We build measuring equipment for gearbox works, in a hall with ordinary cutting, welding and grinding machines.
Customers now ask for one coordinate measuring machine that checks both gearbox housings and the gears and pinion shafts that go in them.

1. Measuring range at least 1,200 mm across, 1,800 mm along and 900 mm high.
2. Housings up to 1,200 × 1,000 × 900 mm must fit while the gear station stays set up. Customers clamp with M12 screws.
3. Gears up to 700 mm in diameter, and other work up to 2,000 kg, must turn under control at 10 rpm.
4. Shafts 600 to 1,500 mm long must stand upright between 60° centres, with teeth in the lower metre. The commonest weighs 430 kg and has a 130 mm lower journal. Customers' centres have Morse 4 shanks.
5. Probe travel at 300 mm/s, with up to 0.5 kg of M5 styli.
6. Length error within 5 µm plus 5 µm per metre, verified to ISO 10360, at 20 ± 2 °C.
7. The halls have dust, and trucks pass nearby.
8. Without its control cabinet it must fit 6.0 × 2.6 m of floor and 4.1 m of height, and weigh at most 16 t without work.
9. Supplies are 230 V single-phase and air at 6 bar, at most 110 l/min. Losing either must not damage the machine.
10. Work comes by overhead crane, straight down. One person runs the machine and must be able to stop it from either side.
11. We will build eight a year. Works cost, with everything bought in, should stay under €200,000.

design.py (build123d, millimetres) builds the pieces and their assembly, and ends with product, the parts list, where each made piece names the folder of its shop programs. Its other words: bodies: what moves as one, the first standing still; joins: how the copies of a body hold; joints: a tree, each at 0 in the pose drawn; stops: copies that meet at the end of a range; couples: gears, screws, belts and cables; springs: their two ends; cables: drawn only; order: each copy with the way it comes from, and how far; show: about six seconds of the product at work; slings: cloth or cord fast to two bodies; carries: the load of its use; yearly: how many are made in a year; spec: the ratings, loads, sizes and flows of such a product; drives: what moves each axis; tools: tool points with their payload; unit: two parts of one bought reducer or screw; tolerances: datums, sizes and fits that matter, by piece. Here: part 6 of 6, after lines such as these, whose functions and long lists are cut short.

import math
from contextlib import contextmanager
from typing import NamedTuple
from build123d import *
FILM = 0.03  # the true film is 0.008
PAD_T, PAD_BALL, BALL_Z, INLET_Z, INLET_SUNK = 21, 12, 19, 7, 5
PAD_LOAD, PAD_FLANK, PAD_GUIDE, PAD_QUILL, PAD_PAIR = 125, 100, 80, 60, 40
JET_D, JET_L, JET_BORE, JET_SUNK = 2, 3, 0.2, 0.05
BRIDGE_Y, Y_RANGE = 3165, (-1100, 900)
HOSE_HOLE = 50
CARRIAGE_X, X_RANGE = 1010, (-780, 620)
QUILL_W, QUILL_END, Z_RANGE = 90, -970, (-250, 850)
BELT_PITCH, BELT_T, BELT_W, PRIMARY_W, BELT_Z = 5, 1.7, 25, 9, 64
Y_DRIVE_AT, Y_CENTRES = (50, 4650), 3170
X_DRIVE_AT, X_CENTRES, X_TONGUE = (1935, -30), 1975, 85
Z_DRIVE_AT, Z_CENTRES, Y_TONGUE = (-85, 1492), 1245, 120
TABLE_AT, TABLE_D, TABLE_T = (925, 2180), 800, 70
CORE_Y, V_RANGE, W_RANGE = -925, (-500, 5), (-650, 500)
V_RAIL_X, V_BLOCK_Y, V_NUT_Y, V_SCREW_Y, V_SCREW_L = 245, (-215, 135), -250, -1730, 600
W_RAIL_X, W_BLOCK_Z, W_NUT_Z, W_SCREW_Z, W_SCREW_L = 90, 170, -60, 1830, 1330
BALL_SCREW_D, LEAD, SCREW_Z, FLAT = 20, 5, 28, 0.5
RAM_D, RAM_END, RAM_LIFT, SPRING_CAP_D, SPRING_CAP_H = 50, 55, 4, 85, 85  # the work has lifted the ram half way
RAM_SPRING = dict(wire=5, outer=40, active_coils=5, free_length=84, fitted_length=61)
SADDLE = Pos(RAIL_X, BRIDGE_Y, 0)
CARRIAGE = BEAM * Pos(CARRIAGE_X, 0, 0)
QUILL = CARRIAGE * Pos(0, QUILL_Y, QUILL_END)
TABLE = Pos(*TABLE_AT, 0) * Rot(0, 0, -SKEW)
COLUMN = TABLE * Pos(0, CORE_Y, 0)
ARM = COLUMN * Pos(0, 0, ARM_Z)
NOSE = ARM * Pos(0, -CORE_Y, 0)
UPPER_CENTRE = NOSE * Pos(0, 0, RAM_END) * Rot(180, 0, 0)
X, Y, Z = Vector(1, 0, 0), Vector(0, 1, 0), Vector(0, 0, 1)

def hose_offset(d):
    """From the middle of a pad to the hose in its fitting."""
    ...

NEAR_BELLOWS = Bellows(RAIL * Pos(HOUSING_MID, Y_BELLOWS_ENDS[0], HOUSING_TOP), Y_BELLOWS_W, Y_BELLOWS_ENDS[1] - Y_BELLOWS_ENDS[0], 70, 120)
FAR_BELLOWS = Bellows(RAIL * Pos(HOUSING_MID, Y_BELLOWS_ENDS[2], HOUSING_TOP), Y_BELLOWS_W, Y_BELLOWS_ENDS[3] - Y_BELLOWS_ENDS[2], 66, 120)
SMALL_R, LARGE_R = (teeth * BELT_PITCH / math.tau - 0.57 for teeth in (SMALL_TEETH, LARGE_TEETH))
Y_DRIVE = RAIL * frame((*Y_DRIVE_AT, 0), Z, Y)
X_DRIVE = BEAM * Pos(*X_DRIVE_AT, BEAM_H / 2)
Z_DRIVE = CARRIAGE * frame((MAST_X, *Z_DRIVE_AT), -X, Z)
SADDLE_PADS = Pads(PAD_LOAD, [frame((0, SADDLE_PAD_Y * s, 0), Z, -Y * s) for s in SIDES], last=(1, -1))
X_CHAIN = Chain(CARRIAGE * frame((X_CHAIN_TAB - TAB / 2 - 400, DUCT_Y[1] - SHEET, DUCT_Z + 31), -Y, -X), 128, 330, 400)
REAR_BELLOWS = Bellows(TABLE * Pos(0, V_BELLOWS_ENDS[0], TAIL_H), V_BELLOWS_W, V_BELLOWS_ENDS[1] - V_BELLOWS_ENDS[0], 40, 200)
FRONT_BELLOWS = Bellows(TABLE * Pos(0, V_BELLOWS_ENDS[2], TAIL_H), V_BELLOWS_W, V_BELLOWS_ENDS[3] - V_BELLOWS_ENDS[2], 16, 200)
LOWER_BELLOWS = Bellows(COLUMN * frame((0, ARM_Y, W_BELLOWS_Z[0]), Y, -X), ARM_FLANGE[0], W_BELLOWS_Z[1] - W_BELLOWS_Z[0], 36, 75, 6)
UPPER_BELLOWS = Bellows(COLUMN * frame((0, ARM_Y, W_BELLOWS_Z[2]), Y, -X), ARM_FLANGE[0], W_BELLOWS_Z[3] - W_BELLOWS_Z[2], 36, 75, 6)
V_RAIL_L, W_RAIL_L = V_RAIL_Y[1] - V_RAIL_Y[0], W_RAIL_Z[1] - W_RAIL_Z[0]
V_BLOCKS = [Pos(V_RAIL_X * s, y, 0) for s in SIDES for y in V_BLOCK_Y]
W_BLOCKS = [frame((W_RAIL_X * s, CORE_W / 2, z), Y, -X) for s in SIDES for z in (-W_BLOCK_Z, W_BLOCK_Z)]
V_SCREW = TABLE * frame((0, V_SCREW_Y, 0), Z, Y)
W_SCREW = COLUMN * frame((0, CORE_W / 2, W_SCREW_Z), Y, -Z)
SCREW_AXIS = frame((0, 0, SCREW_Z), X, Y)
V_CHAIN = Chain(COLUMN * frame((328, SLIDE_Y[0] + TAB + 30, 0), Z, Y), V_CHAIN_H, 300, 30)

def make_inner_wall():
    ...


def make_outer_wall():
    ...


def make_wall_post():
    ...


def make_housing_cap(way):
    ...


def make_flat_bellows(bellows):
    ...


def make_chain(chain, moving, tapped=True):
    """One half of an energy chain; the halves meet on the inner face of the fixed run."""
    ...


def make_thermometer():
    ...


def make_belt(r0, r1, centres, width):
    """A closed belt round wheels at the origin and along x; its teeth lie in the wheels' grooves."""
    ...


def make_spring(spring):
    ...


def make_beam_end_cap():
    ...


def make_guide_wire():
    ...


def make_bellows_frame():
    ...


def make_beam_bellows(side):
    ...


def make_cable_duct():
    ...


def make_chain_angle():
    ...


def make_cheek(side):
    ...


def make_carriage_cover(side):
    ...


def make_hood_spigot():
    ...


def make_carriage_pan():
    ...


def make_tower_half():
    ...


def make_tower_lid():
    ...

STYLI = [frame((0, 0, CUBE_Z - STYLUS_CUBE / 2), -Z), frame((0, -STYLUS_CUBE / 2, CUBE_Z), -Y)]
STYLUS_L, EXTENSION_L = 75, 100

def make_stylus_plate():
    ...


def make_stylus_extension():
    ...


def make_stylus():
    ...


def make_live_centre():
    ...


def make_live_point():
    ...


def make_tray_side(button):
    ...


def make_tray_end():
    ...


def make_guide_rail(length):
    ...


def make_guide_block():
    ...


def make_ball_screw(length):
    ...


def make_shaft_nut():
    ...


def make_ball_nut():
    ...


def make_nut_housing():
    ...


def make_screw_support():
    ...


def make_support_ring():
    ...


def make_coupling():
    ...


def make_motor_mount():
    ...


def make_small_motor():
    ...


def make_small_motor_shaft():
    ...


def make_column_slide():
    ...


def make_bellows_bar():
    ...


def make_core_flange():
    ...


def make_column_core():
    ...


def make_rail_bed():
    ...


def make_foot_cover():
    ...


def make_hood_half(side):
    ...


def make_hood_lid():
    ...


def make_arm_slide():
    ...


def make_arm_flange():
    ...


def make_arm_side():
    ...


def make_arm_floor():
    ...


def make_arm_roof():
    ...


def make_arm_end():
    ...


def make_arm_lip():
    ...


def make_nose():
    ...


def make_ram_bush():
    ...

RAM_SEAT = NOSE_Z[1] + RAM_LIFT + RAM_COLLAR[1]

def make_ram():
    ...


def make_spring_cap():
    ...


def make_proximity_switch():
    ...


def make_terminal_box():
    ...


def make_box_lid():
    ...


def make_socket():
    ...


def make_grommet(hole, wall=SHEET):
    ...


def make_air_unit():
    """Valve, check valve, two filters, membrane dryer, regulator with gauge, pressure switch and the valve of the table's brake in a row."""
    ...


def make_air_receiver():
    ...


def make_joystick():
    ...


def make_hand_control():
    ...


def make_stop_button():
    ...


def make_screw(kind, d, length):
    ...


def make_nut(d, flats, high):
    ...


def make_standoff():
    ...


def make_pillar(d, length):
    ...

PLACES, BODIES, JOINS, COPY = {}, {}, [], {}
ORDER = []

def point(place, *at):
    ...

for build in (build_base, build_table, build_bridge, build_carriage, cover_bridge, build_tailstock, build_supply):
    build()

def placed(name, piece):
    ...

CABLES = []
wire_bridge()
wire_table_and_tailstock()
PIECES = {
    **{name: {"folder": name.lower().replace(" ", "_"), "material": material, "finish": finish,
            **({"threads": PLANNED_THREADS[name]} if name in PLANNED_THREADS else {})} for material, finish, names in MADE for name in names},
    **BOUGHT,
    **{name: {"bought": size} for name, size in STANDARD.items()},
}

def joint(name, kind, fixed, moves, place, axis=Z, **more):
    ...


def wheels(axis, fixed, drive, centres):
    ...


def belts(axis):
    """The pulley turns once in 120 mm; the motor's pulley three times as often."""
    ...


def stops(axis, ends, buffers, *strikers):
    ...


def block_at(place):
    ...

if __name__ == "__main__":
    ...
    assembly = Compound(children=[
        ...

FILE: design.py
        *placed("X belt", make_belt(SMALL_R, SMALL_R, X_CENTRES, BELT_W)),  # X belt
        *placed("Cable duct", make_cable_duct()),  # Cable duct
        *placed("X chain", make_chain(X_CHAIN, False)),  # X chain
        *placed("X chain end", make_chain(X_CHAIN, True)),  # X chain end
        *placed("Chain angle", make_chain_angle()),  # Chain angle
        *placed("Thermometer", make_thermometer()),  # Thermometer
        *placed("Left bellows", make_beam_bellows(-1)),  # Left bellows
        *placed("Bellows frame", make_bellows_frame()),  # Bellows frame
        *placed("Left cheek", make_cheek(-1)),  # Left cheek
        *placed("Right bellows", make_beam_bellows(1)),  # Right bellows
        *placed("Right cheek", make_cheek(1)),  # Right cheek
        *placed("Carriage pan", make_carriage_pan()),  # Carriage pan
        *placed("Front cover", make_carriage_cover(-1)),  # Front cover
        *placed("Hood spigot", make_hood_spigot()),  # Hood spigot
        *placed("Rear cover", make_carriage_cover(1)),  # Rear cover
        *placed("Tower half", make_tower_half()),  # Tower half
        *placed("Tower lid", make_tower_lid()),  # Tower lid
        *placed("Beam end cap", make_beam_end_cap()),  # Beam end cap
        *placed("Guide wire", make_guide_wire()),  # Guide wire
        *placed("Wire nut", make_nut(4, 7, 5)),  # Wire nut
        *placed("Stylus plate", make_stylus_plate()),  # Stylus plate
        *placed("Stylus extension", make_stylus_extension()),  # Stylus extension
        *placed("Stylus", make_stylus()),  # Stylus
        *placed("Inner wall", make_inner_wall()),  # Inner wall
        *placed("Outer wall", make_outer_wall()),  # Outer wall
        *placed("Wall post", make_wall_post()),  # Wall post
        *placed("Near housing cap", make_housing_cap(-1)),  # Near housing cap
        *placed("Far housing cap", make_housing_cap(1)),  # Far housing cap
        *placed("Cap grommet", make_grommet(HOSE_HOLE)),  # Cap grommet
        *placed("Near bellows", make_flat_bellows(NEAR_BELLOWS)),  # Near bellows
        *placed("Far bellows", make_flat_bellows(FAR_BELLOWS)),  # Far bellows
        *placed("V rail", make_guide_rail(V_RAIL_L)),  # V rail
        *placed("Guide block", make_guide_block()),  # Guide block
        *placed("V ball screw", make_ball_screw(V_SCREW_L)),  # V ball screw
        *placed("V ball nut", make_ball_nut()),  # V ball nut
        *placed("Nut housing", make_nut_housing()),  # Nut housing
        *placed("Screw support", make_screw_support()),  # Screw support
        *placed("Support ring", make_support_ring()),  # Support ring
        *placed("Shaft nut", make_shaft_nut()),  # Shaft nut
        *placed("Coupling", make_coupling()),  # Coupling
        *placed("Motor mount", make_motor_mount()),  # Motor mount
        *placed("Screw motor", make_small_motor()),  # Screw motor
        *placed("Screw motor shaft", make_small_motor_shaft()),  # Screw motor shaft
        *placed("V chain", make_chain(V_CHAIN, False, tapped=False)),  # V chain
        *placed("V chain end", make_chain(V_CHAIN, True)),  # V chain end
        *placed("Left tray wall", make_tray_side(False)),  # Left tray wall
        *placed("Right tray wall", make_tray_side(True)),  # Right tray wall
        *placed("Stop button", make_stop_button()),  # Stop button
        *placed("Lock ring", make_nut(22, 27, 6)),  # Lock ring
        *placed("Small grommet", make_grommet(10)),  # Small grommet
        *placed("Work thermometer", make_thermometer()),  # Work thermometer
        *placed("Tray end", make_tray_end()),  # Tray end
        *placed("Column slide", make_column_slide()),  # Column slide
        *placed("Bellows bar", make_bellows_bar()),  # Bellows bar
        *placed("Core flange", make_core_flange()),  # Core flange
        *placed("Column core", make_column_core()),  # Column core
        *placed("Rail bed", make_rail_bed()),  # Rail bed
        *placed("Rear bellows", make_flat_bellows(REAR_BELLOWS)),  # Rear bellows
        *placed("Front bellows", make_flat_bellows(FRONT_BELLOWS)),  # Front bellows
        *placed("Foot cover", make_foot_cover()),  # Foot cover
        *placed("W rail", make_guide_rail(W_RAIL_L)),  # W rail
        *placed("W ball screw", make_ball_screw(W_SCREW_L)),  # W ball screw
        *placed("W ball nut", make_ball_nut()),  # W ball nut
        *placed("Arm slide", make_arm_slide()),  # Arm slide
        *placed("Arm flange", make_arm_flange()),  # Arm flange
        *placed("Arm side", make_arm_side()),  # Arm side
        *placed("Arm floor", make_arm_floor()),  # Arm floor
        *placed("Arm end", make_arm_end()),  # Arm end
        *placed("Arm roof", make_arm_roof()),  # Arm roof
        *placed("Arm lip", make_arm_lip()),  # Arm lip
        *placed("Nose", make_nose()),  # Nose
        *placed("Ram bush", make_ram_bush()),  # Ram bush
        *placed("Proximity switch", make_proximity_switch()),  # Proximity switch
        *placed("Switch nut", make_nut(12, 17, 4)),  # Switch nut
        *placed("Ram", make_ram()),  # Ram
        *placed("Live centre", make_live_centre()),  # Live centre
        *placed("Live point", make_live_point()),  # Live point
        *placed("Ram spring", make_spring(RAM_SPRING)),  # Ram spring
        *placed("Spring cap", make_spring_cap()),  # Spring cap
        *placed("Lower bellows", make_flat_bellows(LOWER_BELLOWS)),  # Lower bellows
        *placed("Upper bellows", make_flat_bellows(UPPER_BELLOWS)),  # Upper bellows
        *placed("Left hood half", make_hood_half(-1)),  # Left hood half
        *placed("Right hood half", make_hood_half(1)),  # Right hood half
        *placed("Hood lid", make_hood_lid()),  # Hood lid
        *placed("Terminal box", make_terminal_box()),  # Terminal box
        *placed("Standoff", make_standoff()),  # Standoff
        *placed("Socket", make_socket()),  # Socket
        *placed("Grommet", make_grommet(40)),  # Grommet
        *placed("Box lid", make_box_lid()),  # Box lid
        *placed("Air unit", make_air_unit()),  # Air unit
        *placed("Air receiver", make_air_receiver()),  # Air receiver
        *placed("Joystick", make_joystick()),  # Joystick
        *placed("Hand control", make_hand_control()),  # Hand control
        *placed("Button screw M4x6", make_screw("Button screw", 4, 6)),  # Button screw M4x6
        *placed("Button screw M4x8", make_screw("Button screw", 4, 8)),  # Button screw M4x8
        *placed("Button screw M4x10", make_screw("Button screw", 4, 10)),  # Button screw M4x10
        *placed("Button screw M5x8", make_screw("Button screw", 5, 8)),  # Button screw M5x8
        *placed("Button screw M5x12", make_screw("Button screw", 5, 12)),  # Button screw M5x12
        *placed("Button screw M5x16", make_screw("Button screw", 5, 16)),  # Button screw M5x16
        *placed("Button screw M6x10", make_screw("Button screw", 6, 10)),  # Button screw M6x10
        *placed("Button screw M6x16", make_screw("Button screw", 6, 16)),  # Button screw M6x16
        *placed("Pillar 15", make_pillar(6, 15)),  # Pillar 15
        *placed("Pillar 55", make_pillar(6, 55)),  # Pillar 55
        *placed("Pillar 60", make_pillar(6, 60)),  # Pillar 60
        *placed("Pillar 90", make_pillar(6, 90)),  # Pillar 90
        *placed("Pillar 95", make_pillar(6, 95)),  # Pillar 95
        *placed("Pillar 140", make_pillar(6, 140)),  # Pillar 140
        *placed("Screw M3x6", make_screw("Screw", 3, 6)),  # Screw M3x6
        *placed("Screw M4x10", make_screw("Screw", 4, 10)),  # Screw M4x10
        *placed("Screw M4x16", make_screw("Screw", 4, 16)),  # Screw M4x16
        *placed("Screw M4x20", make_screw("Screw", 4, 20)),  # Screw M4x20
        *placed("Screw M4x30", make_screw("Screw", 4, 30)),  # Screw M4x30
        *placed("Screw M5x16", make_screw("Screw", 5, 16)),  # Screw M5x16
        *placed("Screw M5x25", make_screw("Screw", 5, 25)),  # Screw M5x25
        *placed("Screw M5x60", make_screw("Screw", 5, 60)),  # Screw M5x60
        *placed("Screw M6x16", make_screw("Screw", 6, 16)),  # Screw M6x16
        *placed("Screw M6x20", make_screw("Screw", 6, 20)),  # Screw M6x20
        *placed("Screw M6x25", make_screw("Screw", 6, 25)),  # Screw M6x25
        *placed("Screw M6x30", make_screw("Screw", 6, 30)),  # Screw M6x30
        *placed("Screw M6x35", make_screw("Screw", 6, 35)),  # Screw M6x35
        *placed("Screw M6x45", make_screw("Screw", 6, 45)),  # Screw M6x45
        *placed("Screw M6x50", make_screw("Screw", 6, 50)),  # Screw M6x50
        *placed("Screw M6x55", make_screw("Screw", 6, 55)),  # Screw M6x55
        *placed("Screw M6x100", make_screw("Screw", 6, 100)),  # Screw M6x100
        *placed("Screw M8x20", make_screw("Screw", 8, 20)),  # Screw M8x20
        *placed("Screw M8x25", make_screw("Screw", 8, 25)),  # Screw M8x25
        *placed("Screw M8x30", make_screw("Screw", 8, 30)),  # Screw M8x30
        *placed("Screw M8x35", make_screw("Screw", 8, 35)),  # Screw M8x35
        *placed("Screw M8x40", make_screw("Screw", 8, 40)),  # Screw M8x40
        *placed("Screw M8x50", make_screw("Screw", 8, 50)),  # Screw M8x50
        *placed("Screw M8x55", make_screw("Screw", 8, 55)),  # Screw M8x55
        *placed("Screw M8x60", make_screw("Screw", 8, 60)),  # Screw M8x60
        *placed("Screw M8x80", make_screw("Screw", 8, 80)),  # Screw M8x80
        *placed("Screw M8x90", make_screw("Screw", 8, 90)),  # Screw M8x90
        *placed("Screw M8x110", make_screw("Screw", 8, 110)),  # Screw M8x110
        *placed("Screw M10x16", make_screw("Screw", 10, 16)),  # Screw M10x16
        *placed("Screw M10x35", make_screw("Screw", 10, 35)),  # Screw M10x35

        *placed("Screw M10x45", make_screw("Screw", 10, 45)),  # Screw M10x45
        *placed("Screw M10x50", make_screw("Screw", 10, 50)),  # Screw M10x50
        *placed("Screw M12x40", make_screw("Screw", 12, 40)),  # Screw M12x40
        *placed("Screw M12x70", make_screw("Screw", 12, 70)),  # Screw M12x70
        *placed("Screw M12x280", make_screw("Screw", 12, 280)),  # Screw M12x280
        *placed("Screw M16x45", make_screw("Screw", 16, 45)),  # Screw M16x45
        *placed("Screw M16x80", make_screw("Screw", 16, 80)),  # Screw M16x80
    ])

FIRST_PAD = SADDLE * SADDLE_PADS.places[0] * Pos(0, 0, FILM)
product = {
    "name": "Bridge-type coordinate and gear measuring machine with rotary table and tailstock",
    "yearly": 8,
    "pieces": PIECES,
    "bodies": BODIES,
    "joins": JOINS,
    "joints": [
        # The bridge reaches the near end, over the table, only with the tailstock run back and the quill beside the work; the controller sees to that
        joint("Y", "slide", "frame", "bridge", SADDLE, Y, range=list(Y_RANGE), after={"W": 100, "V": V_RANGE[0], "X": 400}),
        joint("X", "slide", "bridge", "carriage", CARRIAGE, X, range=list(X_RANGE)),
        joint("Z", "slide", "carriage", "quill", QUILL, range=list(Z_RANGE)),
        joint("C", "hinge", "frame", "table", TABLE),
        joint("V", "slide", "frame", "column", COLUMN, Y, range=list(V_RANGE), after={"W": 100}),
        joint("W", "slide", "column", "arm", ARM, range=list(W_RANGE), after={"V": V_RANGE[0]}),
        joint("ram", "slide", "arm", "ram", NOSE, range=[-RAM_LIFT, RAM_LIFT], after={"W": 100}),
        joint("live point", "hinge", "ram", "live point", UPPER_CENTRE),
        *wheels("Y", "frame", Y_DRIVE, Y_CENTRES),
        *wheels("X", "bridge", X_DRIVE, X_CENTRES),
        *wheels("Z", "carriage", Z_DRIVE, Z_CENTRES),
        joint("V screw", "hinge", "frame", "V screw", V_SCREW * SCREW_AXIS),
        joint("W screw", "hinge", "column", "W screw", W_SCREW * SCREW_AXIS),
    ],
    "stops": [
        *stops("Y", Y_RANGE, COPY["Y", "stops"], "Saddle-1"),
        *stops("X", X_RANGE, COPY["X", "stops"], "Top plate-1"),
        *stops("Z", Z_RANGE, COPY["Z", "stops"], "Quill lug-1", "Quill cap-1"),
        *stops("V", V_RANGE, COPY["V", "stops"], *[block_at(COLUMN * place) for place in V_BLOCKS[:2]]),
        *stops("W", W_RANGE, COPY["W", "stops"], *[block_at(ARM * place) for place in W_BLOCKS[:2]]),
        *stops("ram", (-RAM_LIFT, RAM_LIFT), ("Ram bush-2", "Spring cap-1"), "Ram-1"),
    ],
    "couples": [
        *belts("Y"), *belts("X"), *belts("Z"),
        *[{"follows": f"{axis} screw", "drive": axis, "ratio": way * 360 / LEAD, "between": COPY[axis, "screw"], "unit": True}
                for axis, way in (("V", -1), ("W", 1))],
    ],
    "slings": [
        *[[f"{name} bellows-1", "frame", mover] for name, mover in (("Near", "bridge"), ("Far", "bridge"), ("Rear", "column"), ("Front", "column"))],
        *[[f"{name} bellows-1", "bridge", "carriage"] for name in ("Left", "Right")],
        *[[f"{name} bellows-1", "column", "arm"] for name in ("Lower", "Upper")],
    ],
    "springs": [{"copy": "Ram spring-1", "from": ["ram", point(NOSE, 0, 0, RAM_SEAT)],
            "to": ["arm", point(NOSE, 0, 0, RAM_SEAT + RAM_SPRING["fitted_length"])]}],
    "drives": [
        # The amplifiers hold the belt drives to the 660 N that the air pads bear, and the screws to 3200 N. The brakes of Y and X give 550 N
        {"joint": "Y", "by": COPY["Y", "motor"], "rated": 600, "peak": 660, "speed": 300, "brake": True},
        {"joint": "X", "by": COPY["X", "motor"], "rated": 400, "peak": 660, "speed": 300, "brake": True},
        {"joint": "Z", "by": COPY["Z", "motor"], "rated": 400, "peak": 660, "speed": 300, "brake": True},
        {"joint": "C", "by": ["Stator-1", "Rotor-1"], "rated": 200, "peak": 400, "speed": 60, "brake": True},
        {"joint": "V", "by": COPY["V", "motor"], "rated": 1600, "peak": 3200, "speed": 50, "brake": True},
        {"joint": "W", "by": COPY["W", "motor"], "rated": 1600, "peak": 3200, "speed": 50, "brake": True},
    ],
    "tools": [{"on": "Stylus-1", "at": point(QUILL * STYLI[0], 0, 0, STYLUS_L), "payload_kg": 0.5}],
    # Supply, all from the control cabinet through the two sockets of the terminal box:
    #   48 V, 40 A peak: six servo amplifiers. Each motor has one orange hybrid cable with its phases, earth, encoder and brake:
    #     Y 7 A (8 peak), X and Z 5 A (8), V and W 2.7 A (5.4), C 18 A (36; it is commutated from the table's read heads).
    #     The five 24 V 0.3 A motor brakes hang on their amplifiers' outputs, and so does the 24 V 0.1 A valve of the table's brake, by its own cable.
    #   24 V, fused at 1.5 A in the cabinet: both controls, the signal board in the box, and through the trunk cable its twin on the mast.
    #     Each board makes 5 V, 1 A. Box board: Y head and both table heads (5 V); Y limit and upper-centre switch (24 V); Pt100s of base and work.
    #     Mast board: X head, Z head and probe (5 V); X and Z limits (24 V); Pt100s of beam and quill.
    #     The pairs of heads and probe and the switch lines only pass through the boards. Two screened cables take them to the cabinet's counter card,
    #     which latches all on one clock and feeds the amplifiers; the boards' own bus carries the temperatures.
    #   Five stop buttons (tray, both legs, both controls) and the air pressure switch are wired to the safety relay, past the boards. It has the
    #     amplifiers brake for 0.4 s, and then opens the 48 V contactor, which drops all six brakes.
    # Air, 6 bar, 90 l/min: service unit, receiver, and blue hoses to the 46 jets of the pads and the table's bearing, 2 l/min each.
    #   The switch opens at 5.5 bar; behind the check valve the receiver then keeps all afloat for 3 s.
    #   The regulator holds 3.8 bar under the piston of the quill's balance. Each hose is drawn in one run through its tees
    "cables": CABLES,
    "tolerances": {"together": [["Main plate", "Left quill side"], ["Main plate", "Right quill side"], ["Drive plate", "Drive spacer"],
            ["Z drive plate", "Drive spacer"], ["Arm flange", "Arm slide"]]},
    "carries": [{"on": ["Faceplate-1"], "newtons": 20_000}],
    "order": ORDER,
    "show": [
        {"move": {"Z": 500, "X": TABLE_AT[0] - CARRIAGE_X, "Y": -200}, "seconds": 1.8},
        {"move": {"Z": 0, "Y": -420}, "seconds": 1.8},
        {"move": {"Y": -452, "C": 2.4}, "seconds": 0.5},
        {"move": {"Z": -200, "C": -14.8}, "seconds": 1, "steady": True},
        {"move": {"Y": -380}, "seconds": 0.4},
        {"move": {"Y": 560, "X": -700, "Z": 600, "C": 120}, "seconds": 3.6},
        {"move": {"W": 100, "ram": -RAM_LIFT}, "seconds": 2},
        {"move": {"V": -120}, "seconds": 2.4},
    ],
    "spec": {
        "grams": 14_200_000,
        "volts": 48,
        # one of 46
        "flows": [{"of": "air", "bar": 6, "in": point(FIRST_PAD, hose_offset(PAD_LOAD), 0, INLET_Z),
                "out": point(FIRST_PAD, 0, 0, JET_SUNK / 2), "bore": JET_BORE}],
    },
}
